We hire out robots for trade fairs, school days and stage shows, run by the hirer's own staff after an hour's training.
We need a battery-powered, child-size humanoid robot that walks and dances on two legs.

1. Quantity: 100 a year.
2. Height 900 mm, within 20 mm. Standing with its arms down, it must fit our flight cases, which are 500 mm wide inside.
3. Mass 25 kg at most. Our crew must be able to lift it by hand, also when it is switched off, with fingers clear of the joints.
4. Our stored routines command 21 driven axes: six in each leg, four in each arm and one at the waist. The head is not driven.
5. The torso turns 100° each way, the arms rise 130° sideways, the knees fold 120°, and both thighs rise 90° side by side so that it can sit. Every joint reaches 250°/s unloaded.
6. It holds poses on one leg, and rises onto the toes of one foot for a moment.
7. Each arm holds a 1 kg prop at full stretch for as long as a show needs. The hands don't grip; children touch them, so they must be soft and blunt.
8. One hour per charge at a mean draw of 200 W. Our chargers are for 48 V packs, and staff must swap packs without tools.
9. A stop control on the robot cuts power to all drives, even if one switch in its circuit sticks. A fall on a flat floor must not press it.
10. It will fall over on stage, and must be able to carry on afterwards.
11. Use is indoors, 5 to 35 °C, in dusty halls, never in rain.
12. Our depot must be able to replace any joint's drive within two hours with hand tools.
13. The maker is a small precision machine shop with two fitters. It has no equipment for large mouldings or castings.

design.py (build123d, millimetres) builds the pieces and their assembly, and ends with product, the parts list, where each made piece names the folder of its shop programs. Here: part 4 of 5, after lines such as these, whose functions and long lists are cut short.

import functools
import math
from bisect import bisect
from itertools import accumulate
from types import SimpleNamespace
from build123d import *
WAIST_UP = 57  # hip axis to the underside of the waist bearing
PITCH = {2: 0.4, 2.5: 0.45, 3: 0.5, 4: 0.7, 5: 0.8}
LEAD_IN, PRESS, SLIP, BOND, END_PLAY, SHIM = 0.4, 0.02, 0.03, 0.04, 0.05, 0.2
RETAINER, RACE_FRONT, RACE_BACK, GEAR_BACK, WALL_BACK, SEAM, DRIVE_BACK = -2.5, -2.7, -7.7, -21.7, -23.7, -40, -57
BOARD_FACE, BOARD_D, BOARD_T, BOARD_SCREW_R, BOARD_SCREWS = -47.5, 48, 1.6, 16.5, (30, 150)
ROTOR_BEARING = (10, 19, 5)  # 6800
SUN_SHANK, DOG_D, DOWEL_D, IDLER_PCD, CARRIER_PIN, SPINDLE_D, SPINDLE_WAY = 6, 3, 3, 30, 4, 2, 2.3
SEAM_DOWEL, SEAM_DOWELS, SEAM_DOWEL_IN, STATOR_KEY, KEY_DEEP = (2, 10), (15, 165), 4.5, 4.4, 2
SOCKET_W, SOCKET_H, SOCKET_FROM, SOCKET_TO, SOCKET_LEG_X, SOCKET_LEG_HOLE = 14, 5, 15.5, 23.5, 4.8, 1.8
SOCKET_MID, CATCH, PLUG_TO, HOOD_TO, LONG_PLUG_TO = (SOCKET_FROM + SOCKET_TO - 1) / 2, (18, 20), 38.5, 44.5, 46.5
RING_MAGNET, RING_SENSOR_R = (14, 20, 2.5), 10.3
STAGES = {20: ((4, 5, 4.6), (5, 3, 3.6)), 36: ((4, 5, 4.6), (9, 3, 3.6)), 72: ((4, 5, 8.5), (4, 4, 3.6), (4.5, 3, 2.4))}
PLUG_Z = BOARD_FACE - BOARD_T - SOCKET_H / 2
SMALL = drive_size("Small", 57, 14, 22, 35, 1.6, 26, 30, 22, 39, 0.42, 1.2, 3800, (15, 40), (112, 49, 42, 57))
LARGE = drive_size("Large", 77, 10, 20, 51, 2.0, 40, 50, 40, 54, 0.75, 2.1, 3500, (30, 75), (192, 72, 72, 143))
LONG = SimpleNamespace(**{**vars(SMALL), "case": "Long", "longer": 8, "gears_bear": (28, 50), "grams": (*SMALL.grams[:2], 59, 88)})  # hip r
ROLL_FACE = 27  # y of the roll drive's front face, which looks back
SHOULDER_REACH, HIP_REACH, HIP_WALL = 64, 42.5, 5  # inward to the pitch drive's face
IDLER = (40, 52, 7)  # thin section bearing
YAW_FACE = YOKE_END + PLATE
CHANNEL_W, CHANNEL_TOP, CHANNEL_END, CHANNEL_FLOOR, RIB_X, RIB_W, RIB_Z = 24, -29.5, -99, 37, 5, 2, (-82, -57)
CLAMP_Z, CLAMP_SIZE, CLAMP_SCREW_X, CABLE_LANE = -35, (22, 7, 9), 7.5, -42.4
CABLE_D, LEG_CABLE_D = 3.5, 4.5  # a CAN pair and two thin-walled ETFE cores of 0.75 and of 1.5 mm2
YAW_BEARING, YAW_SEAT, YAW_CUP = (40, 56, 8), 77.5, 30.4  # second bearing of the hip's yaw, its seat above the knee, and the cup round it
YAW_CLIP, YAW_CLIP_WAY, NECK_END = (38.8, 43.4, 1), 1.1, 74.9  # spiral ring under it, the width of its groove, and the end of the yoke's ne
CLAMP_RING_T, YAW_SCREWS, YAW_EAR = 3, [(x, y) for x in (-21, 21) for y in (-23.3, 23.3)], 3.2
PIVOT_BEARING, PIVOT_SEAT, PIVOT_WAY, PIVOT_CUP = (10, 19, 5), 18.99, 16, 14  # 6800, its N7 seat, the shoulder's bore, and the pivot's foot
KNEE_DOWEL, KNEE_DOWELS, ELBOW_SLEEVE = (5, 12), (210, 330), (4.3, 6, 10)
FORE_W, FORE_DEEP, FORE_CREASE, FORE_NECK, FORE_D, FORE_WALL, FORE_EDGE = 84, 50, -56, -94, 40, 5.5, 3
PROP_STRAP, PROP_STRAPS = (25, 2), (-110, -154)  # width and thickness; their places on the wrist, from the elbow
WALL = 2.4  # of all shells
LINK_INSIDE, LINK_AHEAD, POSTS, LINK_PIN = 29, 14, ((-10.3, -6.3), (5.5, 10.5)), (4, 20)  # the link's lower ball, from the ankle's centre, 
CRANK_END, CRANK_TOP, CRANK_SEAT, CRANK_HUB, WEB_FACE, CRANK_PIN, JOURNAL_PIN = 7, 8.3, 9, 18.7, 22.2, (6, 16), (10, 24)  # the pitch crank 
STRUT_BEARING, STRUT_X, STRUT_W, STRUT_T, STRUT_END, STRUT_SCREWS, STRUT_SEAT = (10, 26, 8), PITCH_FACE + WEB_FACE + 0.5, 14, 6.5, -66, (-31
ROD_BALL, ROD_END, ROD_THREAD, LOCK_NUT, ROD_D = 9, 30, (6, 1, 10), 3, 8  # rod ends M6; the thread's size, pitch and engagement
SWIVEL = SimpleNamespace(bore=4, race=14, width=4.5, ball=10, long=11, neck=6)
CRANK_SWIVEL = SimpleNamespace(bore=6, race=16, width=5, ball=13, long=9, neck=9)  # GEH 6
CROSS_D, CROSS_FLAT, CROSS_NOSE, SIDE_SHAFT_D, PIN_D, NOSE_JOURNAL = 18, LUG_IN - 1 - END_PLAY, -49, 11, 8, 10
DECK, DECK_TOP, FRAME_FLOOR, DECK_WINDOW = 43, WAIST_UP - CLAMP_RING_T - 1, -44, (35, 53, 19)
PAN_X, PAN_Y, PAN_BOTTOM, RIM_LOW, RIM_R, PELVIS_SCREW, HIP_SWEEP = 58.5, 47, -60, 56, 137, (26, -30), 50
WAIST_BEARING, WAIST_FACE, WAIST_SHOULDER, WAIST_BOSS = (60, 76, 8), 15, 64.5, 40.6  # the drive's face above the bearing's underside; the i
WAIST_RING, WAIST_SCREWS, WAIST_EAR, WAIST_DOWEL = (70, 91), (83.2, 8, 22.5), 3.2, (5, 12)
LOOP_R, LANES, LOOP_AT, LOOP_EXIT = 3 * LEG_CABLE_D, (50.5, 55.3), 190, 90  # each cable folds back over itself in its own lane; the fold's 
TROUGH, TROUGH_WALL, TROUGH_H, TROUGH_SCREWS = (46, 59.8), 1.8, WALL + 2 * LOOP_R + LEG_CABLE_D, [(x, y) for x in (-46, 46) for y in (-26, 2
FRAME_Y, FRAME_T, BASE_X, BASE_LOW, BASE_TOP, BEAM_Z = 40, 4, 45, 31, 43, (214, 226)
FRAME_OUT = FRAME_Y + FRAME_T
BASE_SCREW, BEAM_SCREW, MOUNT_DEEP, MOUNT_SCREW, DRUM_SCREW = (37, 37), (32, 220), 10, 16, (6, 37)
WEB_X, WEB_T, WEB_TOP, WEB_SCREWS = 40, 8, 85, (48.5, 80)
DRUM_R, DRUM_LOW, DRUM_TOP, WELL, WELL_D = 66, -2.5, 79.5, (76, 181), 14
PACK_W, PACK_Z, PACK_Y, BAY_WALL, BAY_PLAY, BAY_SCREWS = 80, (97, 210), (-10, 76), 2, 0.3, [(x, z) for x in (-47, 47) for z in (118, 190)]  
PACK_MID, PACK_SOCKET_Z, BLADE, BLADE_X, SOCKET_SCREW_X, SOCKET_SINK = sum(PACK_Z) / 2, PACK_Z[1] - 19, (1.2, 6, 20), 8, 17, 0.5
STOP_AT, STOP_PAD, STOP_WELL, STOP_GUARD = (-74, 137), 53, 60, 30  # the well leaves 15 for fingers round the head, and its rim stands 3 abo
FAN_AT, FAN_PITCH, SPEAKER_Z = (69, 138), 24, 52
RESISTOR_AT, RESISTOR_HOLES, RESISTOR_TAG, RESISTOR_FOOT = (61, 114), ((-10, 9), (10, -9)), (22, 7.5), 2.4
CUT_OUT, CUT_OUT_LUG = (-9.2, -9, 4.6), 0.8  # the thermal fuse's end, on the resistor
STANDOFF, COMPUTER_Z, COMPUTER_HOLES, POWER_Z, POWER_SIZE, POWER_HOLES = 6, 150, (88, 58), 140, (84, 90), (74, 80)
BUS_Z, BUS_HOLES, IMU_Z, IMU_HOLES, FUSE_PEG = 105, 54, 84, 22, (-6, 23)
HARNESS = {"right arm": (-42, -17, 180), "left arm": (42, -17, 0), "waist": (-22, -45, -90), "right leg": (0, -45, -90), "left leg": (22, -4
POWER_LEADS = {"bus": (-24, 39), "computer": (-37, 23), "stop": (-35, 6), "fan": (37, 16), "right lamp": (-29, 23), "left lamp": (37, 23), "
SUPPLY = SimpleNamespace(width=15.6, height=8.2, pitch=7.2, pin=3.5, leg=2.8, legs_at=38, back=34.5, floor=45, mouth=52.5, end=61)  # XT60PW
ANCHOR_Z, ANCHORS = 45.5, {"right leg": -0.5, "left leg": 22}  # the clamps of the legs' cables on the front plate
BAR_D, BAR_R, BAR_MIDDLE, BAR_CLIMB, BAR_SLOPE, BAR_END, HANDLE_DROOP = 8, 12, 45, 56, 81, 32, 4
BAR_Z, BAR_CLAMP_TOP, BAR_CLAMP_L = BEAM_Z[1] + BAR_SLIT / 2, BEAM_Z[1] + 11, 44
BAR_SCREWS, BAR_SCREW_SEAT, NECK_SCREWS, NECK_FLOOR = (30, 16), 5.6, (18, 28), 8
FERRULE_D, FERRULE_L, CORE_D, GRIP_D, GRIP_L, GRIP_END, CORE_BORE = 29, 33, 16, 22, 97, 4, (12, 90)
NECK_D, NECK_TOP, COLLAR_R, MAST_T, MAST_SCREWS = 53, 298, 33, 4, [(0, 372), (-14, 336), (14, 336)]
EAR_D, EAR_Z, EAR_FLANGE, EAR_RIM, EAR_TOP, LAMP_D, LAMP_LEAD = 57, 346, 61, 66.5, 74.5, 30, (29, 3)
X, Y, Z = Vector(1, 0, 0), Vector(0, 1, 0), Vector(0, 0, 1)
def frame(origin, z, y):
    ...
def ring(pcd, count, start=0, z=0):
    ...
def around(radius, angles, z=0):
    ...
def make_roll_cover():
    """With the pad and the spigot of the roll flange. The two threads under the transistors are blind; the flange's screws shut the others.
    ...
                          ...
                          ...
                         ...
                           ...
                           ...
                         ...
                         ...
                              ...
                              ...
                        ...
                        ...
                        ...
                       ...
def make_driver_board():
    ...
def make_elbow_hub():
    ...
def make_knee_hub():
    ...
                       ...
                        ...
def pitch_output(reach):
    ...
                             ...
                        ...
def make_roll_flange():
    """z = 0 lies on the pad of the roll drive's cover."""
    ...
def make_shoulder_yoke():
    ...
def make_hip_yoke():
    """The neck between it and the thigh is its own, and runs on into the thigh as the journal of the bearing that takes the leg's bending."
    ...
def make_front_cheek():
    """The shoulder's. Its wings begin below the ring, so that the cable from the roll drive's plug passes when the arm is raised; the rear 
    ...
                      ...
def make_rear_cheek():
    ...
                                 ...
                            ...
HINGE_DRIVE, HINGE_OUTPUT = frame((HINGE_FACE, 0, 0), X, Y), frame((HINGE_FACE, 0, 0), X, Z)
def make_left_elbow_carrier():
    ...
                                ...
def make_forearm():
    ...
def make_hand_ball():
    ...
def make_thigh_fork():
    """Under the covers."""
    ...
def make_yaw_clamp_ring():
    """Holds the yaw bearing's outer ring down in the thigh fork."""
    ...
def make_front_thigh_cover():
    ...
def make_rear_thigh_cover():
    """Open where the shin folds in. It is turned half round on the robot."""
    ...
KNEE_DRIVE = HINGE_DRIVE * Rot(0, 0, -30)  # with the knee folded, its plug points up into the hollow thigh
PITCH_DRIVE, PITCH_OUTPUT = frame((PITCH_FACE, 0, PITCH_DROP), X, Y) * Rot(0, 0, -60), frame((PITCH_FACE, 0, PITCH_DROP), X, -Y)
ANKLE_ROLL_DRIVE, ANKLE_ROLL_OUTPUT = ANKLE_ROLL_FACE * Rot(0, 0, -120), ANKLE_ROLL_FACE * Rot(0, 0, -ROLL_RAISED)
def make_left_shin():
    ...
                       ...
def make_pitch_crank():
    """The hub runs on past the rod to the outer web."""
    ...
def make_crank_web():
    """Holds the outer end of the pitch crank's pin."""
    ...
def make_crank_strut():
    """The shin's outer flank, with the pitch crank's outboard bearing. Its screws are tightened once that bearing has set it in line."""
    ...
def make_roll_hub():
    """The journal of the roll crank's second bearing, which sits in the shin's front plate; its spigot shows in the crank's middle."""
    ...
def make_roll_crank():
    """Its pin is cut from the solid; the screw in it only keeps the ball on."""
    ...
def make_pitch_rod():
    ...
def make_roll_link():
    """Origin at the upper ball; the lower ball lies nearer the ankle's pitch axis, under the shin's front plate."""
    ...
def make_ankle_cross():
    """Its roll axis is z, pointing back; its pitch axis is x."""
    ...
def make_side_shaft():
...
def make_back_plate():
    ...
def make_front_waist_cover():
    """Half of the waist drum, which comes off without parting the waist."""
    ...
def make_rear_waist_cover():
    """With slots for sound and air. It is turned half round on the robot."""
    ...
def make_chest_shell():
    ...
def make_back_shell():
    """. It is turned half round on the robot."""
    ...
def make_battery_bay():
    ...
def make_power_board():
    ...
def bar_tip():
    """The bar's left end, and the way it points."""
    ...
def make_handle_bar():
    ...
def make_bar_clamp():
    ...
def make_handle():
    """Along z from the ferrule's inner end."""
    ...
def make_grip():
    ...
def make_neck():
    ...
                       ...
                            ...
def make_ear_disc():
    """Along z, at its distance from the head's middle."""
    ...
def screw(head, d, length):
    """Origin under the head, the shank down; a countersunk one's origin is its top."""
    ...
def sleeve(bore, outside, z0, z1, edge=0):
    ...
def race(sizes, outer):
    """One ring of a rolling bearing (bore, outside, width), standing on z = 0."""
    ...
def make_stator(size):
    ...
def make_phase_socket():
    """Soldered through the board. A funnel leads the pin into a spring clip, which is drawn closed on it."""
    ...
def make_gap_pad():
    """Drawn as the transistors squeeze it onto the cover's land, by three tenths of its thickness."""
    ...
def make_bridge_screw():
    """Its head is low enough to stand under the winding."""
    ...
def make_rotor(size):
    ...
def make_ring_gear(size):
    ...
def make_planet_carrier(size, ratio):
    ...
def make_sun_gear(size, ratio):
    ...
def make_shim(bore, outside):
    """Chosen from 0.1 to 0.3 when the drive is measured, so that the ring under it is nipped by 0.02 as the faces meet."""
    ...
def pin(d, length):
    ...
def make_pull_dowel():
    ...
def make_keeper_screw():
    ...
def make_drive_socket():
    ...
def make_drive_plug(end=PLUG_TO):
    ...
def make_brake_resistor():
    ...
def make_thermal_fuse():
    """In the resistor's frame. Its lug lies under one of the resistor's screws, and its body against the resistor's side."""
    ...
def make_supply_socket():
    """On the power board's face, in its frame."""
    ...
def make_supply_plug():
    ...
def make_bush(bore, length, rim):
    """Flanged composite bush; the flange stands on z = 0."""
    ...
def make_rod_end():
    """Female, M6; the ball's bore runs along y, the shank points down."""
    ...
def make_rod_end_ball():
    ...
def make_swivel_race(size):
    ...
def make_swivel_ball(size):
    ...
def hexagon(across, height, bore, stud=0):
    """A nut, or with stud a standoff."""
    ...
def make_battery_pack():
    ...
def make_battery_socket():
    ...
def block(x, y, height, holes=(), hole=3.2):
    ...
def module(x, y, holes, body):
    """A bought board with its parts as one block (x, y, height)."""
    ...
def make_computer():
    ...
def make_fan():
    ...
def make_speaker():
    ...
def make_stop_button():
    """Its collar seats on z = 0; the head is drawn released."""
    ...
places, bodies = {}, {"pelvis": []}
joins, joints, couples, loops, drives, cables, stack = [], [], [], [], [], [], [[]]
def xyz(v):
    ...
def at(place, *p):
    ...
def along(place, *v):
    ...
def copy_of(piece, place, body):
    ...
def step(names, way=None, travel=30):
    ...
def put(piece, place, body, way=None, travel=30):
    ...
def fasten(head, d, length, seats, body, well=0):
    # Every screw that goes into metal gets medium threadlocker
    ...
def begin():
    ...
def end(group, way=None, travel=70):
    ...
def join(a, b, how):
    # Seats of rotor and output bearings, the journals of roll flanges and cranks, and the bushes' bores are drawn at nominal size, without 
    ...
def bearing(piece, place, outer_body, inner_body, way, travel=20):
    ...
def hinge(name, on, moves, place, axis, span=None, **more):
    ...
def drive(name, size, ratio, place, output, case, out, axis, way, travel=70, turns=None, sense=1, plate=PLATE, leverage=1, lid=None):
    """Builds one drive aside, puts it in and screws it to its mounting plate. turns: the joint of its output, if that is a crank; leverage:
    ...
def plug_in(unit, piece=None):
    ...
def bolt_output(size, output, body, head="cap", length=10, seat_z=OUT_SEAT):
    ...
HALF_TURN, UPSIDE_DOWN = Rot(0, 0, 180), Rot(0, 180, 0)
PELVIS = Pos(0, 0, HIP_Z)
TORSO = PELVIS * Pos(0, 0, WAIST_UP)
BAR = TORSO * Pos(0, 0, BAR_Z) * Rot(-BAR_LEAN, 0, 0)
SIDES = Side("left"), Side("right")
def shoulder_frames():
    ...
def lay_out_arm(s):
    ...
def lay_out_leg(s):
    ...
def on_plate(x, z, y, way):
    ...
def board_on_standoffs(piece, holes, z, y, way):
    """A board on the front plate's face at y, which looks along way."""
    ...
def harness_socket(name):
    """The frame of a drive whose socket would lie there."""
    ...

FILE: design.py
def lay_out_torso():
    ahead, back, up, down = [0, -1, 0], [0, 1, 0], [0, 0, 1], [0, 0, -1]
    flat, under = lambda y: TORSO * frame((0, y, 0), -Y, Z), TORSO * frame((0, 0, 0), -Z, Y)
    pelvis = put("Pelvis frame", PELVIS, "pelvis")
    put("Cable trough", PELVIS * Pos(0, 0, DECK_TOP), "pelvis", up)
    fasten("sunk", 3, 8, [PELVIS * Pos(x, y, DECK_TOP + WALL) for x, y in TROUGH_SCREWS], "pelvis", TROUGH_H)
    for p in around(LARGE.out_pcd / 2, KNEE_DOWELS, WAIST_FACE - WAIST_DOWEL[1] / 2):
        join(put("Waist dowel", PELVIS * WAIST_OUTPUT * p, "pelvis", up, 14), pelvis, "press")
    begin()
    put("Waist base", TORSO, "torso")
    waist = drive("waist", LARGE, 36, TORSO * WAIST_DRIVE, PELVIS * WAIST_OUTPUT, "torso", "pelvis", up, None, sense=-1)
    plug_in(waist)
    over_bearing = TORSO * Pos(0, 0, WAIST_BEARING[2])
    put("Waist hub", PELVIS * WAIST_OUTPUT, "pelvis", down, 25)
    step([copy_of("Waist inner shim", over_bearing, "pelvis"), copy_of("Waist outer shim", over_bearing, "torso")], down, 12)
    bearing("Waist bearing", TORSO, "torso", "pelvis", down)
    put("Waist clamp ring", under, "torso", down, 10)
    fasten("sunk", 3, 8, [under * p for p in ring(*WAIST_SCREWS, CLAMP_RING_T)], "torso")
    plate = put("Back plate", flat(FRAME_OUT), "torso", back)
    step([copy_of("Side web", TORSO * Pos(x, 0, 0), "torso") for x in (-WEB_X, WEB_X)], up, 80)
    for s in SIDES:
        begin()
        put("Shoulder mount", s(TORSO * SHOULDER_DRIVE), "torso")
        base, _ = shoulder_frames()
        plug_in(drive(s.body("shoulder pitch"), SMALL, 20, s(TORSO * SHOULDER_DRIVE), s(base * pitch_output(SHOULDER_REACH)), "torso", s.body("shoulder bracket"), s.axis(base, -1, 0, 0), None))
        end(s.body("shoulder mount group"), ahead, 90)
    beam = put("Top beam", TORSO, "torso", ahead, 90)
    fasten("button", 4, 10, [on_plate(x, z, FRAME_OUT, 1) for x, z in FRAME_SCREWS], "torso")
    begin()
    put("Front plate", flat(-FRAME_Y), "torso")
    board = board_on_standoffs("Power board", grid(POWER_HOLES, POWER_Z), POWER_Z, -FRAME_OUT, -1)  # it faces the chest shell, whose two screws lay bare all its fuses and plugs
    for place in map(harness_socket, HARNESS):
        join(socket := put("Drive socket", place, "torso", ahead), board, "solder")
        plug_in(SimpleNamespace(place=place, socket=socket, body="torso"), "Drive plug")
    join(supply := put("Supply socket", on_board := on_plate(0, POWER_Z, -FRAME_OUT - STANDOFF, -1), "torso", ahead), board, "solder")
    board_on_standoffs("Bus interface", [(x * BUS_HOLES / 2, BUS_Z) for x in (-1, 1)], BUS_Z, -FRAME_Y, 1)
    board_on_standoffs("Computer", grid(COMPUTER_HOLES, COMPUTER_Z), COMPUTER_Z, -FRAME_Y, 1)
    for piece in ("Brake resistor", "Thermal fuse"):
        put(piece, on_plate(*RESISTOR_AT, -FRAME_Y, 1), "torso", back)
    for (x, z), length, lug in zip(RESISTOR_SCREWS, (8, 6), (CUT_OUT_LUG, 0)):
        fasten("button", 3, length, [on_plate(x, z, RESISTOR_FOOT + lug - FRAME_Y, 1)], "torso")
    put("Inertial sensor", on_plate(0, IMU_Z, -FRAME_Y, 1), "torso", back)
    fasten("button", 3, 5, [on_plate(x * IMU_HOLES / 2, IMU_Z, BOARD_T - FRAME_Y, 1) for x in (-1, 1)], "torso")
    end("front plate group", ahead, 40)
    fasten("button", 4, 10, [on_plate(x, z, -FRAME_OUT, -1) for x, z in FRAME_SCREWS], "torso")
    begin()
    bay = put("Battery bay", TORSO, "torso")
    inlet = on_plate(0, PACK_SOCKET_Z, PACK_Y[0], -1)
    step([copy_of("Battery socket", inlet, "torso"), *(copy_of("Battery blade", inlet * Pos(x, 0, 12 - BLADE[2]), "torso") for x in (-BLADE_X, BLADE_X))], ahead, 20)
    fasten("sunk", 3, 8, [on_plate(x, PACK_SOCKET_Z, PACK_Y[0] - SOCKET_SINK, 1) for x in (-SOCKET_SCREW_X, SOCKET_SCREW_X)], "torso")
    end("battery bay group", back, 75)  # with its two leads, which are soldered on the bench and pass through the front plate's top window
    fasten("button", 3, 6, [on_plate(x, z, FRAME_OUT + 3, 1) for x, z in BAY_SCREWS], "torso")
    join(put("Supply plug", on_board, "torso", up, 12), supply, "press")
    put("Fan", on_plate(*FAN_AT, FRAME_OUT, 1), "torso", back)
    fasten("button", 3, 14, [on_plate(x, z, FRAME_OUT + 10, 1) for x, z in BACK_TAPS[3][-2:]], "torso")
    join(put("Speaker", on_plate(0, SPEAKER_Z, FRAME_OUT, 1), "torso", back), plate, "glue")
    join(put("Dowel", TORSO * Pos(0, 0, BAR_Z - 8), "torso", up), beam, "press")
    bar = put("Handle bar", BAR, "torso", up)
    put("Bar clamp", TORSO * Pos(0, 0, BEAM_Z[1]), "torso", up)
    fasten("cap", 5, 16, [TORSO * Pos(x, y, BEAM_Z[1] + BAR_SCREW_SEAT) for x, y in grid(BAR_SCREWS, 0)], "torso")
    put("Neck", TORSO, "torso", up)
    fasten("button", 4, 16, [TORSO * Pos(x, y, BAR_CLAMP_TOP + NECK_FLOOR) for x, y in grid(NECK_SCREWS, 0)], "torso")
    end("torso group", up, 40)
    bolt_output(LARGE, PELVIS * WAIST_OUTPUT, "pelvis", "cap", 35, WAIST_FACE + WAIST_UP - DECK)
    for x in ANCHORS.values():
        put("Hip cable clamp", clamp := on_plate(x, ANCHOR_Z, -FRAME_OUT, -1), "torso", ahead)
        fasten("sunk", 2.5, 12, [clamp * Pos(way * CLAMP_SCREW_X, 0, CLAMP_SIZE[2]) for way in (-1, 1)], "torso")
    hinge("waist", "pelvis", "torso", TORSO, up, (-120, 120))
    return bar, bay


def lay_out_shells(bar, bay):
    ahead, back = [0, -1, 0], [0, 1, 0]
    for name, place in (("Front waist cover", TORSO), ("Rear waist cover", TORSO * HALF_TURN)):
        put(name, place, "torso", along(place, 0, -1, 0), 80)
        for x in (-1, 1):
            fasten("button", 3, 8, [place * frame((x * (BASE_X + 3), -DRUM_SCREW[0], DRUM_SCREW[1]), X * x, Z)], "torso", DRUM_R - BASE_X)
    for name, place in (("Front pelvis shell", PELVIS), ("Rear pelvis shell", PELVIS * HALF_TURN)):
        put(name, place, "pelvis", along(place, 0, -1, 0), 80)
        fasten("button", 4, 8, [place * frame((x * PELVIS_SCREW[0], PELVIS_SCREW[1], FRAME_FLOOR - 8), -Z, Y) for x in (-1, 1)], "pelvis")
    begin()
    face = put("Face shell", TORSO, "torso")
    for x, z in MAST_SCREWS:
        join(put("Head insert", on_plate(x, z, -MAST_T / 2, 1), "torso", back), face, "press")  # melted in
    for x in (-1, 1):
        ear = TORSO * frame((0, 0, EAR_Z), X * x, Z)
        lens = put("Ear disc", ear, "torso", back, 70)
        join(put("Ear lamp", ear * Pos(0, 0, EAR_RIM - 3), "torso", [-x, 0, 0], 12), lens, "glue")
    end("face group", ahead, 90)
    put("Rear head shell", TORSO, "torso", back, 90)
    fasten("cap", 3, 12, [on_plate(x, z, MAST_T / 2 + 4, 1) for x, z in MAST_SCREWS], "torso")
    begin()
    put("Back shell", TORSO * HALF_TURN, "torso")
    put("Stop button", on_plate(*STOP_AT, STOP_PAD, 1), "torso", back, 35)
    put("Stop button nut", on_plate(*STOP_AT, STOP_PAD - WALL, -1), "torso", ahead, 40)
    end("back group", back, 90)
    put("Chest shell", TORSO, "torso", ahead, 90)  # last, when the lamps and the stop button are plugged into the power board
    for way in (-1, 1):
        fasten("button", 4, 8, [on_plate(x * WELL[0], WELL[1], way * (FRAME_OUT + 3), way) for x in (-1, 1)], "torso")
    tip, way = bar_tip()
    for s in SIDES:
        handle = s(BAR * frame(tip - way * (BAR_END - 1), way, Y))
        core = put("Handle", handle, "torso", along(handle, 0, 0, 1), 40)
        join(core, bar, "glue")
        join(put("Grip", handle * Pos(0, 0, FERRULE_L), "torso", along(handle, 0, 0, 1), 100), core, "glue")
    join(put("Battery pack", TORSO, "torso", back, 100), bay, "snap")


def spots(place, *points):
    return [(place * Pos(*p)).position for p in points]


def from_plug(place, x=0, out=14, end=PLUG_TO):
    """A cable's first two corners at the end of a drive's plug."""
    return spots(place, (x, end, PLUG_Z), (x, end + out, PLUG_Z))


def to_plug(place, x=0, out=14, end=PLUG_TO):
    return from_plug(place, x, out, end)[::-1]


def run(s, body, *corners):
    """The points of a cable that lies on one body; each corner is rounded as widely as there is room."""
    legs = [b - a for a, b in zip(corners, corners[1:])]
    room = [leg.length / (1 if k in (0, len(legs) - 1) else 2) for k, leg in enumerate(legs)]
    points = [(corners[0], legs[0])]
    for k, corner in enumerate(corners[1:-1]):
        points += [(corner + leg.normalized() * way * min(room[k:k + 2]), leg) for way, leg in zip((-1, 1), legs[k:k + 2])]
    points.append((corners[-1], legs[-1]))
    points = [p for p, after in zip(points, points[1:]) if (p[0] - after[0]).length > 0.5] + points[-1:]
    return [[body, s.way(Pos(), *xyz(p)), s.way(Pos(), *xyz(v.normalized()))] for p, v in points]


def cable(*runs, d=CABLE_D):
    """Between two runs it hangs free. The ties that hold a run to its link are not drawn."""
    cables.append({"d": d, "finish": "black rubber", "through": [p for points in runs for p in points]})


def yoke_cables(s, joint, base, yoke, d, feed, over, tail):
    """The feed into the roll drive's plug, and on across the flange to the yaw drive's. Gives the run from there down the channel and round the yoke's inner side."""
    arm, link, high, plug_y, plug_z = s.body(joint + " bracket"), s.body(joint + " yoke"), PLUG_TO - 2.3, ROLL_FACE + PLUG_Z, YAW_FACE - PLUG_Z
    cable(feed, run(s, arm, *spots(base, *over, (0, 0, high), (0, plug_y + SOCKET_H / 2, high))), d=d)
    cable(run(s, arm, *spots(base, (0, plug_y - SOCKET_H / 2, high), (0, -49, high), (0, -48, high - 15))),
          run(s, link, *spots(yoke, (0, CABLE_LANE - 2.5, -14), (0, CABLE_LANE - 0.7, CLAMP_Z + 8), (0, CABLE_LANE, plug_z + SOCKET_H / 2))), d=d)
    floor, lane = -CHANNEL_FLOOR - d / 2 - 0.1, CABLE_LANE + 0.5
    return run(s, link, *spots(yoke, (0, lane, plug_z - SOCKET_H / 2), (0, lane, -55), (0, floor, -64), (0, floor, -72), (0, -46, -99), (-29, -45, -99), (-35, -18, -99), *tail))


def arm_cables(s, base, yoke, elbow):
    socket, pitch = TORSO * SHOULDER, TORSO * SHOULDER_DRIVE
    cable(run(s, "torso", *from_plug(harness_socket("left arm"), 0, 39), *spots(TORSO, (95, -8, 106)), *to_plug(pitch, 3, 33)))
    feed = run(s, "torso", *from_plug(pitch, -3, 16), *spots(socket, (-98, 34.5, -50), (-84, 34.5, 38), (-56, -28, 38), (-54, -29, 8)))
    turn = [(-51, -4, -29), (-50, 29, -27), (-51, 23, 14), (-37, 9, 22.5), (-12, 19, 38)]  # one slack turn round the bracket's boss
    down = yoke_cables(s, "shoulder", base, yoke, CABLE_D, feed, turn, [(-35, 14, -99), (-26, 23, -99)])
    # Nothing ties the loop behind the elbow: it is 160 long from the yoke to the plug, and the yaw's ends of travel take 130
    cable(down, run(s, s.body("elbow carrier"), *spots(elbow, (24, 77, 18), (22, 80, -8)), *to_plug(elbow * HINGE_DRIVE, 0, 38)))


def leg_cables(s, hip, thigh, shin):
    link, knee, pitch, roll, d = s.body("shin"), shin * KNEE_DRIVE, shin * PITCH_DRIVE, shin * ANKLE_ROLL_DRIVE, LEG_CABLE_D
    feed = run(s, "pelvis", *from_plug(PELVIS * HIP_DRIVE, 3, 16, LONG_PLUG_TO), *spots(PELVIS, (3, 48, -58), (48, 43, -48), (34, 41, 30), (80, 47, 29)))  # the sag pays out as the hip swings
    down = yoke_cables(s, "hip", hip, hip, d, feed, [(0, 23, 41)], [(-35, 6, -99), (-39, 18, -102)])
    # Nothing ties the loop from the yoke's flank to the cover's eye: it is 150 long, and the yaw's ends of travel take 125
    loop = [(-48, 48, 74), (-54, 48, 54), (-54, 4, 57), (-61, 14, 19), (-36, 29, 21)]
    # From the eye it is tied up the fork's rear edge and under its roof. The last 155 hang free, and coil up in the hollow thigh as the knee folds
    riser = [(-34, 17, 48), (-31, 21, 67), (-11, 15, 72), (2, -2, 55), (14, 12, 45)]
    cable(down, run(s, s.body("thigh"), *spots(thigh, *loop, *riser)), run(s, link, *spots(shin, (-4, 59, -21)), *to_plug(knee, -3, 21, LONG_PLUG_TO)), d=d)
    # These two are tied to the shin, clear of the folded thigh
    cable(run(s, link, *from_plug(knee, 3, 18, LONG_PLUG_TO), *spots(shin, (-12, 29, -59), (-39, 32, -73), (-37, 55, -96)), *to_plug(pitch, -3, 17)), d=d)
    cable(run(s, link, *from_plug(pitch, 3, 17), *spots(shin, (-39, 59, -106), (30, 55, -124), (35, 25, -103)), *to_plug(roll, 0, 18)), d=d)


def rolling_loop(s, radius):
    """A leg's cable from the power board to its hip. Clamped to the front plate, it lies clockwise along the trough's top, folds down, and comes back along the floor to the slot at the rear.
    The fold rolls half as far as the waist turns, so the cable neither slides nor tightens."""
    left, x, y = SIDES[0], ANCHORS[s.body("leg")], CABLE_LANE + CHANNEL_FLOOR - FRAME_OUT
    low = DECK_TOP - WAIST_UP + WALL + LEG_CABLE_D / 2
    high, bend, start = low + 2 * LOOP_R, math.degrees(LOOP_R / radius), math.degrees(math.atan2(y, x)) % 360

    def lane(body, angle, z, way):
        place = TORSO * Rot(0, 0, angle)
        return [body, at(place, radius, 0, z), along(place, *way)]

    def arc(body, a, b, z):
        count = math.ceil(abs(b - a) / 30)
        return [lane(body, a + (b - a) * k / count, z, (0, math.copysign(1, b - a), 0)) for k in range(count + 1)]

    socket, down, (plug_x, rear) = harness_socket(s.body("leg")), (0, 0, -1), (3, -6) if s.right else (-3, 6)
    cable(run(left, "torso", *from_plug(socket, 0, 8), *spots(TORSO, (x, y, ANCHOR_Z + 12), (x, y, high + LOOP_R))), arc("torso", start - 1.05 * bend, LOOP_AT, high),
          [lane("torso", LOOP_AT - bend, low + LOOP_R, down)], arc("pelvis", LOOP_AT, LOOP_EXIT + 360 - bend, low), [lane("pelvis", LOOP_EXIT, low - LOOP_R, down)],
          run(left, "pelvis", *spots(PELVIS, (rear, LONG_PLUG_TO + 14, 18)), *to_plug(s(PELVIS * HIP_DRIVE), plug_x, 14, LONG_PLUG_TO)), d=LEG_CABLE_D)


def trunk_cables():
    left, right = SIDES
    face = -FRAME_OUT - STANDOFF - BOARD_T
    board = lambda name, out=14, z=0: spots(TORSO, *((POWER_LEADS[name][0], face - y, POWER_Z + POWER_LEADS[name][1] + z) for y in (0, out)))
    torso = lambda *points: spots(TORSO, *points)
    lead = lambda *corners, d=2: cable(run(left, "torso", *corners), d=d)

    def wires(*corners, count=2):
        """Thin wires side by side."""
        legs, aside = [(b - a).normalized() for a, b in zip(corners, corners[1:])], [X * 0.7]
        for leg, after in zip(legs, legs[1:] + legs[-1:]):
            aside.append(aside[-1] - leg * (aside[-1].dot(leg + after) / leg.dot(leg + after)))
        for way in range(1 - count, count, 2):
            lead(*(corner + shift * way for corner, shift in zip(corners, aside)), d=1.2)

    y, top, inlet = face - SUPPLY.height / 2, POWER_Z + SUPPLY.end, PACK_Y[0] - 12
    for way in (-1, 1):
        x = way * SUPPLY.pitch / 2
        lead(*torso((way * BLADE_X, inlet, PACK_SOCKET_Z), (way * BLADE_X, inlet - 11, PACK_SOCKET_Z), (way * BLADE_X, inlet - 11, top + 10), (x, y, top + 10), (x, y, top)), d=3.2)
    lead(*from_plug(harness_socket("waist"), 0, 16), *torso((-25, -32, 64.5), (-53, -31, 65.5)), *to_plug(TORSO * WAIST_DRIVE, 0, 14, LONG_PLUG_TO), d=CABLE_D)
    for s, radius in zip((right, left), LANES):
        rolling_loop(s, radius)
    (x, z), tag, y = RESISTOR_AT, RESISTOR_TAG[0], RESISTOR_TAG[1] - FRAME_Y
    u, v, w = x - CUT_OUT[0], CUT_OUT[2] - FRAME_Y, z + CUT_OUT[1]
    lead(*board("brake", 14, 2.5), *torso((x, face - 12, z + 36), (x, y, z + 36), (x, y, z + tag)), d=1.6)
    lead(*board("brake", 9, -2.5), *torso((u + 4, face - 8, z + 26), (u + 4, y + 4, z + 26), (u + 6, y + 7, w - 11), (u + 1, v, w - 11), (u + 1, v, w)), d=1.6)
    lead(*torso((u - 1, v, w), (u - 1, v, z - 20), (u + 3, v, z - 36), (x, y, z - 36), (x, y, z - tag)), d=1.6)
    lead(*board("bus", 20), *torso((-56, -66, 167), (-56, -36, 167), (-57, -36, BUS_Z), (-38, -28, BUS_Z), (-22, -28, BUS_Z)), d=2.5)
    wires(*board("computer"), *torso((-63, -62, 152), (-63, -29, 152), (-38, -29, 152)))
    slack = [(-50, y, z) for y, z in ((-23, 136), (-23, 90), (-7, 90), (-7, 136), (9, 136), (9, 90))]  # a service loop, which lets the back shell come off before it is unplugged
    wires(*board("stop"), *torso((-72, -62, 140), (-72, -30, 140), *slack, (-60, 16, 90), (-60, 14, STOP_AT[1]), (STOP_AT[0], 14, STOP_AT[1]), (STOP_AT[0], STOP_PAD - 28, STOP_AT[1])), count=4)
    wires(*board("fan"), *torso((78, -62, 150), (78, -30, 150), (104, 0, 126), (104, 49, 132), (FAN_AT[0] + 15, 49, 132)))
    lead(*torso((22, -28.5, BUS_Z), (33, -28.5, BUS_Z), (33, -28.5, COMPUTER_Z - 28)))
    lead(*torso((0, -32, IMU_Z), (0, -21, IMU_Z), (12, -21, 100), (12, -21, COMPUTER_Z - 28)))
    wires(*torso((0, 47.5, SPEAKER_Z + 16.5), (0, 47.5, 78), (-12, -21, 78), (-12, -21, COMPUTER_Z - 28)))
    for s, x in ((left, 1), (right, -1)):
        way = [(43, -60, 200), (40, -48, 231), (43, 0, 238), (43, 4, 252), (*LAMP_LEAD, 272), (*LAMP_LEAD, 296), (40, 3, EAR_Z), (EAR_RIM - 3, 0, EAR_Z)]
        wires(*board(s.body("lamp")), *torso(*((x * u, y, z) for u, y, z in way)))


def lay_out():
    bar, bay = lay_out_torso()
    for s in SIDES:
        lay_out_leg(s)
        lay_out_arm(s)
    lay_out_shells(bar, bay)
    trunk_cables()


def copies(piece, shape):
    return [place * shape for place in places[piece]]


AL6061, AL7075, STEEL = "aluminium 6061-T6", "aluminium 7075-T6", "alloy steel 42CrMo4"
DARK, BLACK, BRIGHT = "#3a3e44 anodised aluminium", "#26282a anodised aluminium", "aluminium"
STATIC_RATING = {30: 2.0, 40: 5.6, 50: 3.2, 60: 8.7}  # kN, of the crossed roller bearings by their bore
SLATE, CHARCOAL = "#4b535c paint", "#3b4047 paint"


def made(name, material, finish):
    return {"folder": name.lower().replace(" ", "_"), "material": material, "finish": finish}


def bought(name, finish=None, grams=None, **more):
    return {"bought": name, **({"finish": finish} if finish else {}), **({"grams": grams} if grams else {}), **more}


def thread(male, d, z0, z1, pitch=None):
    return {"male": male, "d": d, "pitch": pitch or PITCH[d], "from": [0, 0, z0], "to": [0, 0, z1]}


def motor_name(size):
    return f"frameless torque motor {size.stator} x {size.stack}, bore {size.rotor_bore}, {size.torque} N m, 48 V, keyed, with three lead pins"


def roller_name(bore, outside, width):
    return f"crossed roller bearing {bore} x {outside} x {width}, sealed, C0 {STATIC_RATING[bore]} kN"


def reducer_name(size, ratio):
    return f"planetary reducer component set {size.race} x {14 + size.longer}, {len(STAGES[ratio])} stages, {ratio} to 1, carburised, five output planets, {size.gears_bear[0]} N m, peak {size.gears_bear[1]}"


def pose(seconds, **angles):
    """left_knee=40 moves one joint; knee=40 moves both."""
    moves = {}
    for key, angle in angles.items():
        name = key.replace("_", " ")
        moves.update({name: angle} if name == "waist" or name.split()[0] in ("left", "right") else {s.body(name): angle for s in SIDES})
    return {"move": moves, "seconds": seconds}


if __name__ == "__main__":
    lay_out()
    assembly = Compound(children=[
        *copies("Small housing", make_small_housing()),  # Small housing
        *copies("Small cover", make_small_cover()),  # Small cover
        *copies("Small retainer", make_small_retainer()),  # Small retainer
        *copies("Small flange", make_small_flange()),  # Small flange
        *copies("Small rotor shaft", make_small_rotor_shaft()),  # Small rotor shaft
        *copies("Large housing", make_large_housing()),  # Large housing
        *copies("Large cover", make_large_cover()),  # Large cover
        *copies("Large retainer", make_large_retainer()),  # Large retainer
        *copies("Large flange", make_large_flange()),  # Large flange
        *copies("Large rotor shaft", make_large_rotor_shaft()),  # Large rotor shaft
        *copies("Long housing", make_long_housing()),  # Long housing
        *copies("Roll cover", make_roll_cover()),  # Roll cover
        *copies("Elbow cover", make_elbow_cover()),  # Elbow cover
        *copies("Knee cover", make_knee_cover()),  # Knee cover
        *copies("Driver board", make_driver_board()),  # Driver board
        *copies("Power board", make_power_board()),  # Power board
        *copies("Shoulder bracket", make_shoulder_bracket()),  # Shoulder bracket
        *copies("Hip bracket", make_hip_bracket()),  # Hip bracket
        *copies("Roll flange", make_roll_flange()),  # Roll flange
        *copies("Pitch crank", make_pitch_crank()),  # Pitch crank
        *copies("Crank web", make_crank_web()),  # Crank web
        *copies("Crank strut", make_crank_strut()),  # Crank strut
        *copies("Roll hub", make_roll_hub()),  # Roll hub
        *copies("Roll crank", make_roll_crank()),  # Roll crank
        *copies("Left foot bracket", make_left_foot_bracket()),  # Left foot bracket
        *copies("Right foot bracket", make_right_foot_bracket()),  # Right foot bracket
        *copies("Heel block", make_heel_block()),  # Heel block
        *copies("Elbow hub", make_elbow_hub()),  # Elbow hub
        *copies("Knee hub", make_knee_hub()),  # Knee hub
        *copies("Elbow pivot", make_elbow_pivot()),  # Elbow pivot
        *copies("Knee pivot", make_knee_pivot()),  # Knee pivot
        *copies("Shoulder cable clamp", make_shoulder_cable_clamp()),  # Shoulder cable clamp
        *copies("Hip cable clamp", make_hip_cable_clamp()),  # Hip cable clamp
        *copies("Shoulder yoke", make_shoulder_yoke()),  # Shoulder yoke
        *copies("Hip yoke", make_hip_yoke()),  # Hip yoke
        *copies("Front cheek", make_front_cheek()),  # Front cheek
        *copies("Hip cheek", make_hip_cheek()),  # Hip cheek
        *copies("Rear cheek", make_rear_cheek()),  # Rear cheek
        *copies("Left elbow carrier", make_left_elbow_carrier()),  # Left elbow carrier
        *copies("Right elbow carrier", make_right_elbow_carrier()),  # Right elbow carrier
        *copies("Thigh fork", make_thigh_fork()),  # Thigh fork
        *copies("Yaw clamp ring", make_yaw_clamp_ring()),  # Yaw clamp ring
        *copies("Left shin", make_left_shin()),  # Left shin
        *copies("Right shin", make_right_shin()),  # Right shin
        *copies("Pelvis frame", make_pelvis_frame()),  # Pelvis frame
        *copies("Roll link", make_roll_link()),  # Roll link
        *copies("Left foot plate", make_left_foot_plate()),  # Left foot plate
        *copies("Right foot plate", make_right_foot_plate()),  # Right foot plate
        *copies("Handle", make_handle()),  # Handle
        *copies("Waist base", make_waist_base()),  # Waist base
        *copies("Waist hub", make_waist_hub()),  # Waist hub
        *copies("Waist clamp ring", make_waist_clamp_ring()),  # Waist clamp ring
        *copies("Side web", make_side_web()),  # Side web
        *copies("Shoulder mount", make_shoulder_mount()),  # Shoulder mount
        *copies("Top beam", make_top_beam()),  # Top beam
        *copies("Front plate", make_front_plate()),  # Front plate
        *copies("Back plate", make_back_plate()),  # Back plate
        *copies("Bar clamp", make_bar_clamp()),  # Bar clamp
        *copies("Ankle cross", make_ankle_cross()),  # Ankle cross
        *copies("Side shaft", make_side_shaft()),  # Side shaft
        *copies("Pitch rod", make_pitch_rod()),  # Pitch rod
        *copies("Handle bar", make_handle_bar()),  # Handle bar
        *copies("Chest shell", make_chest_shell()),  # Chest shell
        *copies("Back shell", make_back_shell()),  # Back shell
        *copies("Front pelvis shell", make_front_pelvis_shell()),  # Front pelvis shell
        *copies("Rear pelvis shell", make_rear_pelvis_shell()),  # Rear pelvis shell

        *copies("Forearm", make_forearm()),  # Forearm
        *copies("Face shell", make_face_shell()),  # Face shell
        *copies("Rear head shell", make_rear_head_shell()),  # Rear head shell
        *copies("Neck", make_neck()),  # Neck
        *copies("Front waist cover", make_front_waist_cover()),  # Front waist cover
        *copies("Rear waist cover", make_rear_waist_cover()),  # Rear waist cover
        *copies("Front thigh cover", make_front_thigh_cover()),  # Front thigh cover
        *copies("Rear thigh cover", make_rear_thigh_cover()),  # Rear thigh cover
        *copies("Battery bay", make_battery_bay()),  # Battery bay
        *copies("Cable trough", make_cable_trough()),  # Cable trough
        *copies("Ear disc", make_ear_disc()),  # Ear disc
        *copies("Hand ball", make_hand_ball()),  # Hand ball
        *copies("Grip", make_grip()),  # Grip
        *copies("Sole", make_sole()),  # Sole
        *copies("Small stator", make_stator(SMALL)),  # Small stator
        *copies("Small rotor", make_rotor(SMALL)),  # Small rotor
        *copies("Small output bearing outer", race((SMALL.pilot, SMALL.race, RACE_FRONT - RACE_BACK), True)),  # Small output bearing outer
        *copies("Small output bearing inner", race((SMALL.pilot, SMALL.race, RACE_FRONT - RACE_BACK), False)),  # Small output bearing inner
        *copies("Small outer shim", make_shim(SMALL.race - 4, SMALL.race - 0.1)),  # Small outer shim
        *copies("Small inner shim", make_shim(SMALL.pilot + 0.1, SMALL.pilot + 3.4)),  # Small inner shim
        *copies("Small ring gear 20", make_ring_gear(SMALL)),  # Small ring gear 20
        *copies("Small carrier 20", make_planet_carrier(SMALL, 20)),  # Small carrier 20
        *copies("Small sun 20", make_sun_gear(SMALL, 20)),  # Small sun 20
        *copies("Small ring gear 36", make_ring_gear(SMALL)),  # Small ring gear 36
        *copies("Small carrier 36", make_planet_carrier(SMALL, 36)),  # Small carrier 36
        *copies("Small sun 36", make_sun_gear(SMALL, 36)),  # Small sun 36
        *copies("Small ring gear 72", make_ring_gear(LONG)),  # Small ring gear 72
        *copies("Small carrier 72", make_planet_carrier(LONG, 72)),  # Small carrier 72
        *copies("Small sun 72", make_sun_gear(LONG, 72)),  # Small sun 72
        *copies("Large stator", make_stator(LARGE)),  # Large stator
        *copies("Large rotor", make_rotor(LARGE)),  # Large rotor
        *copies("Large output bearing outer", race((LARGE.pilot, LARGE.race, RACE_FRONT - RACE_BACK), True)),  # Large output bearing outer
        *copies("Large output bearing inner", race((LARGE.pilot, LARGE.race, RACE_FRONT - RACE_BACK), False)),  # Large output bearing inner
        *copies("Large outer shim", make_shim(LARGE.race - 4, LARGE.race - 0.1)),  # Large outer shim
        *copies("Large inner shim", make_shim(LARGE.pilot + 0.1, LARGE.pilot + 3.4)),  # Large inner shim
        *copies("Large ring gear 36", make_ring_gear(LARGE)),  # Large ring gear 36
        *copies("Large carrier 36", make_planet_carrier(LARGE, 36)),  # Large carrier 36
        *copies("Large sun 36", make_sun_gear(LARGE, 36)),  # Large sun 36
        *copies("Rotor bearing outer", race(ROTOR_BEARING, True)),  # Rotor bearing outer
        *copies("Rotor bearing inner", race(ROTOR_BEARING, False)),  # Rotor bearing inner
        *copies("Pivot bearing outer", race(PIVOT_BEARING, True)),  # Pivot bearing outer
        *copies("Pivot bearing inner", race(PIVOT_BEARING, False)),  # Pivot bearing inner
        *copies("Idler bearing outer", race(IDLER, True)),  # Idler bearing outer
        *copies("Idler bearing inner", race(IDLER, False)),  # Idler bearing inner
        *copies("Yaw bearing outer", race(YAW_BEARING, True)),  # Yaw bearing outer
        *copies("Yaw bearing inner", race(YAW_BEARING, False)),  # Yaw bearing inner
        *copies("Yaw inner shim", sleeve(YAW_BEARING[0] + 0.1, YAW_BEARING[0] + 5, 0, SHIM)),  # Yaw inner shim
        *copies("Yaw outer shim", sleeve(YAW_BEARING[1] - 4, YAW_BEARING[1] - 0.1, 0, SHIM)),  # Yaw outer shim
        *copies("Yaw retaining ring", sleeve(*YAW_CLIP[:2], -YAW_CLIP[2], 0)),  # Yaw retaining ring
        *copies("Waist bearing outer", race(WAIST_BEARING, True)),  # Waist bearing outer
        *copies("Waist bearing inner", race(WAIST_BEARING, False)),  # Waist bearing inner
        *copies("Waist inner shim", sleeve(WAIST_BEARING[0] + 0.1, WAIST_SHOULDER, 0, SHIM)),  # Waist inner shim
        *copies("Waist outer shim", sleeve(WAIST_RING[0], WAIST_BEARING[1] - 0.1, 0, SHIM)),  # Waist outer shim
        *copies("Crank bearing outer", race((SMALL.pilot, SMALL.race, RACE_FRONT - RACE_BACK), True)),  # Crank bearing outer
        *copies("Crank bearing inner", race((SMALL.pilot, SMALL.race, RACE_FRONT - RACE_BACK), False)),  # Crank bearing inner
        *copies("Strut bearing outer", race(STRUT_BEARING, True)),  # Strut bearing outer
        *copies("Strut bearing inner", race(STRUT_BEARING, False)),  # Strut bearing inner
        *copies("Encoder spindle", pin(SPINDLE_D, 40)),  # Encoder spindle
        *copies("Long spindle", pin(SPINDLE_D, 50)),  # Long spindle
        *copies("Seam dowel", pin(*SEAM_DOWEL)),  # Seam dowel
        *copies("Knee dowel", make_pull_dowel()),  # Knee dowel
        *copies("Dowel", pin(DOWEL_D, 8)),  # Dowel
        *copies("Ankle pin", pin(PIN_D, 36)),  # Ankle pin
        *copies("Crank pin", pin(*CRANK_PIN)),  # Crank pin
        *copies("Journal pin", pin(*JOURNAL_PIN)),  # Journal pin
        *copies("Link pin", pin(*LINK_PIN)),  # Link pin
        *copies("Waist dowel", pin(*WAIST_DOWEL)),  # Waist dowel
        *copies("Output magnet", pin(4, 2)),  # Output magnet
        *copies("Rotor magnet", sleeve(*RING_MAGNET[:2], 0, RING_MAGNET[2])),  # Rotor magnet
        *copies("Phase socket", make_phase_socket()),  # Phase socket
        *copies("Gap pad", make_gap_pad()),  # Gap pad
        *copies("Bridge screw", make_bridge_screw()),  # Bridge screw
        *copies("Drive socket", make_drive_socket()),  # Drive socket
        *copies("Drive plug", make_drive_plug()),  # Drive plug
        *copies("Yaw plug", make_drive_plug(HOOD_TO)),  # Yaw plug
        *copies("Long plug", make_drive_plug(LONG_PLUG_TO)),  # Long plug
        *copies("Supply socket", make_supply_socket()),  # Supply socket
        *copies("Supply plug", make_supply_plug()),  # Supply plug
        *copies("Elbow sleeve", sleeve(ELBOW_SLEEVE[0], ELBOW_SLEEVE[1] - BOND, -ELBOW_SLEEVE[2], 0, 0.3)),  # Elbow sleeve
        *copies("Keeper screw", make_keeper_screw()),  # Keeper screw
        *copies("Ankle bush", make_bush(PIN_D, 7.5, 15)),  # Ankle bush
        *copies("Nose bush", make_bush(NOSE_JOURNAL, 9, 18)),  # Nose bush
        *copies("Rod end", make_rod_end()),  # Rod end
        *copies("Rod end ball", make_rod_end_ball()),  # Rod end ball
        *copies("Lock nut", hexagon(10, LOCK_NUT, ROD_THREAD[0])),  # Lock nut
        *copies("Swivel race", make_swivel_race(SWIVEL)),  # Swivel race
        *copies("Swivel ball", make_swivel_ball(SWIVEL)),  # Swivel ball
        *copies("Crank swivel race", make_swivel_race(CRANK_SWIVEL)),  # Crank swivel race
        *copies("Crank swivel ball", make_swivel_ball(CRANK_SWIVEL)),  # Crank swivel ball
        *copies("Hand insert", sleeve(5, 6, -10, 0)),  # Hand insert
        *copies("Prop strap", sleeve(FORE_D - PRESS, FORE_D + 2 * PROP_STRAP[1], -PROP_STRAP[0] / 2, PROP_STRAP[0] / 2)),  # Prop strap
        *copies("Head insert", sleeve(3, 4, -5, 0)),  # Head insert
        *copies("Standoff", hexagon(5.5, STANDOFF, 3, 4)),  # Standoff
        *copies("Battery pack", make_battery_pack()),  # Battery pack
        *copies("Battery socket", make_battery_socket()),  # Battery socket
        *copies("Battery blade", block(*BLADE)),  # Battery blade
        *copies("Computer", make_computer()),  # Computer
        *copies("Bus interface", module(62, 22, [(x * BUS_HOLES / 2, 0) for x in (-1, 1)], (44, 18, 9))),  # Bus interface
        *copies("Inertial sensor", module(30, 16, [(x * IMU_HOLES / 2, 0) for x in (-1, 1)], (14, 14, 8))),  # Inertial sensor
        *copies("Fan", make_fan()),  # Fan
        *copies("Brake resistor", make_brake_resistor()),  # Brake resistor
        *copies("Thermal fuse", make_thermal_fuse()),  # Thermal fuse
        *copies("Speaker", make_speaker()),  # Speaker
        *copies("Ear lamp", sleeve(0, LAMP_D, 0, 3)),  # Ear lamp
        *copies("Stop button", make_stop_button()),  # Stop button
        *copies("Stop button nut", sleeve(16, 20, 0, 4)),  # Stop button nut
        *copies("Cap screw M2x5", screw("cap", 2, 5)),  # Cap screw M2x5
        *copies("Cap screw M2x16", screw("cap", 2, 16)),  # Cap screw M2x16
        *copies("Cap screw M3x10", screw("cap", 3, 10)),  # Cap screw M3x10
        *copies("Cap screw M3x12", screw("cap", 3, 12)),  # Cap screw M3x12
        *copies("Cap screw M4x10", screw("cap", 4, 10)),  # Cap screw M4x10
        *copies("Cap screw M4x16", screw("cap", 4, 16)),  # Cap screw M4x16
        *copies("Cap screw M4x35", screw("cap", 4, 35)),  # Cap screw M4x35
        *copies("Cap screw M5x16", screw("cap", 5, 16)),  # Cap screw M5x16
        *copies("Sunk screw M2.5x8", screw("sunk", 2.5, 8)),  # Sunk screw M2.5x8
        *copies("Sunk screw M2.5x12", screw("sunk", 2.5, 12)),  # Sunk screw M2.5x12
        *copies("Sunk screw M3x8", screw("sunk", 3, 8)),  # Sunk screw M3x8
        *copies("Sunk screw M3x12", screw("sunk", 3, 12)),  # Sunk screw M3x12
        *copies("Sunk screw M4x12", screw("sunk", 4, 12)),  # Sunk screw M4x12
        *copies("Sunk screw M4x16", screw("sunk", 4, 16)),  # Sunk screw M4x16
        *copies("Sunk screw M4x30", screw("sunk", 4, 30)),  # Sunk screw M4x30
        *copies("Button screw M3x5", screw("button", 3, 5)),  # Button screw M3x5
        *copies("Button screw M3x6", screw("button", 3, 6)),  # Button screw M3x6
        *copies("Button screw M3x8", screw("button", 3, 8)),  # Button screw M3x8
        *copies("Button screw M3x14", screw("button", 3, 14)),  # Button screw M3x14
        *copies("Button screw M3x16", screw("button", 3, 16)),  # Button screw M3x16
        *copies("Button screw M4x6", screw("button", 4, 6)),  # Button screw M4x6
        *copies("Button screw M4x8", screw("button", 4, 8)),  # Button screw M4x8
        *copies("Button screw M4x10", screw("button", 4, 10)),  # Button screw M4x10
        *copies("Button screw M4x16", screw("button", 4, 16)),  # Button screw M4x16
        *copies("Button screw M4x20", screw("button", 4, 20)),  # Button screw M4x20
        *copies("Button screw M5x16", screw("button", 5, 16)),  # Button screw M5x16
        *copies("Button screw M5x20", screw("button", 5, 20)),  # Button screw M5x20
        *copies("Button screw M5x25", screw("button", 5, 25)),  # Button screw M5x25
    ])
    product = {
        "name": "Child-size humanoid robot",
        "yearly": 100,
        "pieces": {
            "Small housing": made("Small housing", AL6061, DARK),
            "Small cover": made("Small cover", AL6061, DARK),
            "Small retainer": made("Small retainer", AL6061, DARK),
            "Small flange": made("Small flange", AL7075, BRIGHT),
            "Small rotor shaft": made("Small rotor shaft", AL7075, BRIGHT),
            "Large housing": made("Large housing", AL6061, DARK),
            "Large cover": made("Large cover", AL6061, DARK),
            "Large retainer": made("Large retainer", AL6061, DARK),
            "Large flange": made("Large flange", AL7075, BRIGHT),
            "Large rotor shaft": made("Large rotor shaft", AL7075, BRIGHT),
            "Long housing": made("Long housing", AL6061, DARK),
            "Roll cover": made("Roll cover", AL6061, DARK),
            "Elbow cover": made("Elbow cover", AL6061, DARK),
            "Knee cover": made("Knee cover", AL6061, DARK),
            "Driver board": made("Driver board", "FR4", "green"),
            "Power board": made("Power board", "FR4", "green"),
            "Shoulder bracket": made("Shoulder bracket", AL7075, BRIGHT),
            "Hip bracket": made("Hip bracket", AL7075, BRIGHT),
            "Roll flange": made("Roll flange", AL7075, BRIGHT),
            "Pitch crank": made("Pitch crank", AL7075, BRIGHT),
            "Crank web": made("Crank web", AL7075, BRIGHT),
            "Crank strut": made("Crank strut", AL7075, DARK),
            "Roll hub": made("Roll hub", AL7075, BRIGHT),
            "Roll crank": made("Roll crank", STEEL, "nickel"),
            "Left foot bracket": made("Left foot bracket", AL7075, BRIGHT),
            "Right foot bracket": made("Right foot bracket", AL7075, BRIGHT),
            "Heel block": made("Heel block", AL7075, BRIGHT),
            "Elbow hub": made("Elbow hub", AL7075, BRIGHT),
            "Knee hub": made("Knee hub", AL7075, BRIGHT),
            "Elbow pivot": made("Elbow pivot", STEEL, "blackened steel"),
            "Knee pivot": made("Knee pivot", STEEL, "blackened steel"),
            "Shoulder cable clamp": made("Shoulder cable clamp", AL6061, BRIGHT),
            "Hip cable clamp": made("Hip cable clamp", AL6061, BRIGHT),
            "Shoulder yoke": made("Shoulder yoke", AL7075, DARK),
            "Hip yoke": made("Hip yoke", AL7075, DARK),
            "Front cheek": made("Front cheek", AL7075, DARK),
            "Hip cheek": made("Hip cheek", AL7075, DARK),
            "Rear cheek": made("Rear cheek", AL7075, DARK),
            "Left elbow carrier": made("Left elbow carrier", AL7075, DARK),
            "Right elbow carrier": made("Right elbow carrier", AL7075, DARK),
            "Thigh fork": made("Thigh fork", AL7075, DARK),
            "Yaw clamp ring": made("Yaw clamp ring", "structural steel S355", "blackened steel"),
            "Left shin": made("Left shin", AL7075, DARK),
            "Right shin": made("Right shin", AL7075, DARK),
            "Pelvis frame": made("Pelvis frame", AL7075, DARK),
            "Roll link": made("Roll link", AL7075, BLACK),
            "Left foot plate": made("Left foot plate", AL6061, DARK),
            "Right foot plate": made("Right foot plate", AL6061, DARK),
            "Handle": made("Handle", AL6061, DARK),
            "Waist base": made("Waist base", AL6061, BRIGHT),
            "Waist hub": made("Waist hub", AL7075, BRIGHT),
            "Waist clamp ring": made("Waist clamp ring", AL7075, BRIGHT),
            "Side web": made("Side web", AL6061, BRIGHT),
            "Shoulder mount": made("Shoulder mount", AL6061, BRIGHT),
            "Top beam": made("Top beam", AL6061, BRIGHT),
            "Front plate": made("Front plate", AL6061, BRIGHT),
            "Back plate": made("Back plate", AL6061, BRIGHT),
            "Bar clamp": made("Bar clamp", AL7075, BRIGHT),
            "Ankle cross": made("Ankle cross", STEEL, "nickel"),
            "Side shaft": made("Side shaft", STEEL, "nickel"),
            "Pitch rod": made("Pitch rod", "steel C45", "blackened steel"),
            "Handle bar": made("Handle bar", STEEL, "blackened steel"),
            "Chest shell": made("Chest shell", "ABS", SLATE),
            "Back shell": made("Back shell", "ABS", SLATE),
            "Front pelvis shell": made("Front pelvis shell", "ABS", SLATE),
            "Rear pelvis shell": made("Rear pelvis shell", "ABS", SLATE),
            "Forearm": made("Forearm", "ABS", SLATE),
            "Face shell": made("Face shell", "ABS", CHARCOAL),
            "Rear head shell": made("Rear head shell", "ABS", CHARCOAL),
            "Neck": made("Neck", "ABS", CHARCOAL),
            "Front waist cover": made("Front waist cover", "ABS", CHARCOAL),
            "Rear waist cover": made("Rear waist cover", "ABS", CHARCOAL),
            "Front thigh cover": made("Front thigh cover", "ABS", CHARCOAL),
            "Rear thigh cover": made("Rear thigh cover", "ABS", CHARCOAL),
            "Battery bay": made("Battery bay", "ABS", "black plastic"),
            "Cable trough": made("Cable trough", "ABS", "black plastic"),
            "Ear disc": made("Ear disc", "acrylic", "#c9cdd2 opal plastic"),
            "Hand ball": made("Hand ball", "rubber", "#34373b rubber"),
            "Grip": made("Grip", "rubber", "#2a2b2b rubber"),
            "Sole": made("Sole", "rubber", "#2a2b2b rubber"),
            "Small stator": bought(motor_name(SMALL), "copper", SMALL.grams[0]),
            "Small rotor": bought(motor_name(SMALL), "nickel", SMALL.grams[1]),
            "Small output bearing outer": bought(roller_name(SMALL.pilot, SMALL.race, 5), "ground steel", 14.5),
            "Small output bearing inner": bought(roller_name(SMALL.pilot, SMALL.race, 5), "ground steel", 6.5),
            "Small outer shim": bought(f"precision shim ring {SMALL.race - 4} x {SMALL.race} x 0.2, stainless", "stainless steel", 0.4),
            "Small inner shim": bought(f"precision shim ring {SMALL.pilot} x {SMALL.pilot + 3.4} x 0.2, stainless", "stainless steel", 0.3),
            "Small ring gear 20": bought(reducer_name(SMALL, 20), "steel", SMALL.grams[2]),
            "Small carrier 20": bought(reducer_name(SMALL, 20), "steel", SMALL.grams[3]),
            "Small sun 20": bought(reducer_name(SMALL, 20), "steel", 4),
            "Small ring gear 36": bought(reducer_name(SMALL, 36), "steel", SMALL.grams[2]),
            "Small carrier 36": bought(reducer_name(SMALL, 36), "steel", SMALL.grams[3]),
            "Small sun 36": bought(reducer_name(SMALL, 36), "steel", 4),
            "Small ring gear 72": bought(reducer_name(LONG, 72), "steel", LONG.grams[2]),
            "Small carrier 72": bought(reducer_name(LONG, 72), "steel", LONG.grams[3]),
            "Small sun 72": bought(reducer_name(LONG, 72), "steel", 4),
            "Large stator": bought(motor_name(LARGE), "copper", LARGE.grams[0]),
            "Large rotor": bought(motor_name(LARGE), "nickel", LARGE.grams[1]),
            "Large output bearing outer": bought(roller_name(LARGE.pilot, LARGE.race, 5), "ground steel", 22.5),
            "Large output bearing inner": bought(roller_name(LARGE.pilot, LARGE.race, 5), "ground steel", 10.5),
            "Large outer shim": bought(f"precision shim ring {LARGE.race - 4} x {LARGE.race} x 0.2, stainless", "stainless steel", 0.6),
            "Large inner shim": bought(f"precision shim ring {LARGE.pilot} x {LARGE.pilot + 3.4} x 0.2, stainless", "stainless steel", 0.4),
            "Large ring gear 36": bought(reducer_name(LARGE, 36), "steel", LARGE.grams[2]),
            "Large carrier 36": bought(reducer_name(LARGE, 36), "steel", LARGE.grams[3]),
            "Large sun 36": bought(reducer_name(LARGE, 36), "steel", 4),
            "Rotor bearing outer": bought("BEARING 6800"),
            "Rotor bearing inner": bought("BEARING 6800"),
            "Pivot bearing outer": bought("BEARING 6800"),
            "Pivot bearing inner": bought("BEARING 6800"),
            "Idler bearing outer": bought("deep groove ball bearing 6808-2RS, 40 x 52 x 7, sealed", "ground steel", 22),
            "Idler bearing inner": bought("deep groove ball bearing 6808-2RS, 40 x 52 x 7, sealed", "ground steel", 11),
            "Yaw bearing outer": bought(roller_name(*YAW_BEARING), "ground steel", 42),
            "Yaw bearing inner": bought(roller_name(*YAW_BEARING), "ground steel", 20),
            "Yaw inner shim": bought(f"precision shim ring {YAW_BEARING[0]} x {YAW_BEARING[0] + 5} x 0.2, stainless", "stainless steel", 0.5),
            "Yaw outer shim": bought(f"precision shim ring {YAW_BEARING[1] - 4} x {YAW_BEARING[1]} x 0.2, stainless", "stainless steel", 0.5),
            "Yaw retaining ring": bought("spiral retaining ring for a 40 shaft, two turns of flat wire, 1 thick", "blackened steel", 2.3, material="spring steel", flexible=True),
            "Waist bearing outer": bought(roller_name(*WAIST_BEARING), "ground steel", 57),
            "Waist bearing inner": bought(roller_name(*WAIST_BEARING), "ground steel", 27),
            "Waist inner shim": bought(f"precision shim ring {WAIST_BEARING[0]} x {WAIST_SHOULDER} x 0.2, stainless", "stainless steel", 0.7),
            "Waist outer shim": bought(f"precision shim ring {WAIST_RING[0]} x {WAIST_BEARING[1]} x 0.2, stainless", "stainless steel", 1),
            "Crank bearing outer": bought(roller_name(SMALL.pilot, SMALL.race, 5), "ground steel", 14.5),
            "Crank bearing inner": bought(roller_name(SMALL.pilot, SMALL.race, 5), "ground steel", 6.5),
            "Strut bearing outer": bought("BEARING 6000"),
            "Strut bearing inner": bought("BEARING 6000"),
            "Encoder spindle": bought("ground shaft 2 x 40, stainless, non-magnetic", "stainless steel", 1),
            "Long spindle": bought("ground shaft 2 x 50, stainless, non-magnetic", "stainless steel", 1.2),
            "Seam dowel": bought("ISO2338 2x10"),
            "Knee dowel": bought("hardened pull dowel 5 x 12, tapped M3", "ground steel", 1.6),
            "Dowel": bought("ISO2338 3x8"),
            "Ankle pin": bought("hardened dowel pin 8 x 36, ISO 8734", "ground steel", 14.2),
            "Crank pin": bought("hardened dowel pin 6 x 16, ISO 8734", "ground steel", 3.5),
            "Journal pin": bought("hardened dowel pin 10 x 24, ISO 8734", "ground steel", 14.8),
            "Link pin": bought("hardened dowel pin 4 x 20, ISO 8734", "ground steel", 2),
            "Waist dowel": bought("hardened dowel pin 5 x 12, ISO 8734", "ground steel", 1.8),
            "Output magnet": bought("encoder disc magnet 4 x 2, diametric", "nickel", 0.2),
            "Rotor magnet": bought("encoder ring magnet 20 x 14 x 2.5, 5 pole pairs", "nickel", 3),  # its field cancels on the axis, where the output's sensor sits
            "Phase socket": bought("solder-in pin socket with beryllium copper clip, for a 1.5 pin, 25 A", "gold", 0.15),
            "Gap pad": bought("soft thermal gap pad 27 x 4 x 1, silicone, 6 W/mK, insulating, adhesive on one side", "#7fa3c4 rubber", 0.3, material="silicone"),
            "Bridge screw": bought("ultra-low head screw M2 x 5, head 4 x 0.5, stainless", "stainless steel", 0.15, threads=[thread(True, 2, 0, -5)]),
            "Drive socket": bought("board socket 2 + 2 poles, right-angle, keyed, for a latching plug, 30 A", "black plastic", 1.5),
            "Drive plug": bought("cable plug 2 + 2 poles, keyed, latching, 30 A", "black plastic", 2),
            "Yaw plug": bought("cable plug 2 + 2 poles, keyed, latching, 30 A, metal hood", "nickel", 3),
            "Long plug": bought("cable plug 2 + 2 poles, keyed, latching, 30 A, long grip", "black plastic", 2.5),
            "Supply socket": bought("board connector XT60PW, 2 poles, right-angle, keyed, 60 A", "#e3b81e plastic", 4.5),
            "Supply plug": bought("cable connector XT60, 2 poles, keyed, 60 A", "#e3b81e plastic", 3.5),
            "Elbow sleeve": bought("steel spacer sleeve 4.3 x 6 x 10", "blackened steel", 1.1),
            "Keeper screw": bought("DIN 968 pan-head tapping screw with collar, 2.9 x 6.5", "blackened steel", 0.6, material="steel", threads=[thread(True, 2.9, 0, -6.5, -1.1)]),
            "Ankle bush": bought("flanged composite bush 8 x 10 x 7.5, flange 15", "tin-plated steel", 2.3),
            "Nose bush": bought("flanged composite bush 10 x 12 x 9, flange 18", "tin-plated steel", 3.3),
            "Rod end": bought("female rod end M6, right-hand, bore 6, 6.8 kN", "blackened steel", 19.6, threads=[thread(False, 6, -ROD_END, ROD_THREAD[2] + 2 - ROD_END, ROD_THREAD[1])]),
            "Rod end ball": bought("female rod end M6, right-hand, bore 6, 6.8 kN", "chrome", 5.4),
            "Lock nut": bought("ISO4035 M6", "blackened steel"),
            "Swivel race": bought("spherical plain bearing 4 x 14 x 4.5, ball 11 wide, tilts 26 deg", "steel", 2.3),
            "Swivel ball": bought("spherical plain bearing 4 x 14 x 4.5, ball 11 wide, tilts 26 deg", "chrome", 3.4),
            "Crank swivel race": bought("spherical plain bearing GEH 6, 6 x 16 x 9, tilts 21 deg", "steel", 3.2),
            "Crank swivel ball": bought("spherical plain bearing GEH 6, 6 x 16 x 9, tilts 21 deg", "chrome", 5.8),
            "Hand insert": bought("INSERT M5x10"),
            "Prop strap": bought("hook-and-loop strap 25 x 250, rubber-lined, with buckle", "black rubber", 8),
            "Head insert": bought("INSERT M3x5"),
            "Standoff": bought("male-female hexagon standoff M3 x 6 + 4, 5.5 across flats, brass", "brass", 1.3, threads=[thread(True, 3, 0, -4), thread(False, 3, 6, 1.2)]),
            "Battery pack": bought("lithium battery pack 13S 21700 48 V 5 Ah 40 A in a hard case, with protection, thermistor, two slide latches and on button", "#2a2b2b plastic", 1150),
            "Battery socket": bought("blade battery connector, 2 poles, 40 A", "black plastic", 6,
                                     threads=[{"male": False, "d": 3, "pitch": PITCH[3], "from": [x, 0, 3], "to": [x, 0, 9]} for x in (-SOCKET_SCREW_X, SOCKET_SCREW_X)]),
            "Battery blade": bought("blade battery connector, 2 poles, 40 A", "copper", 1.3),
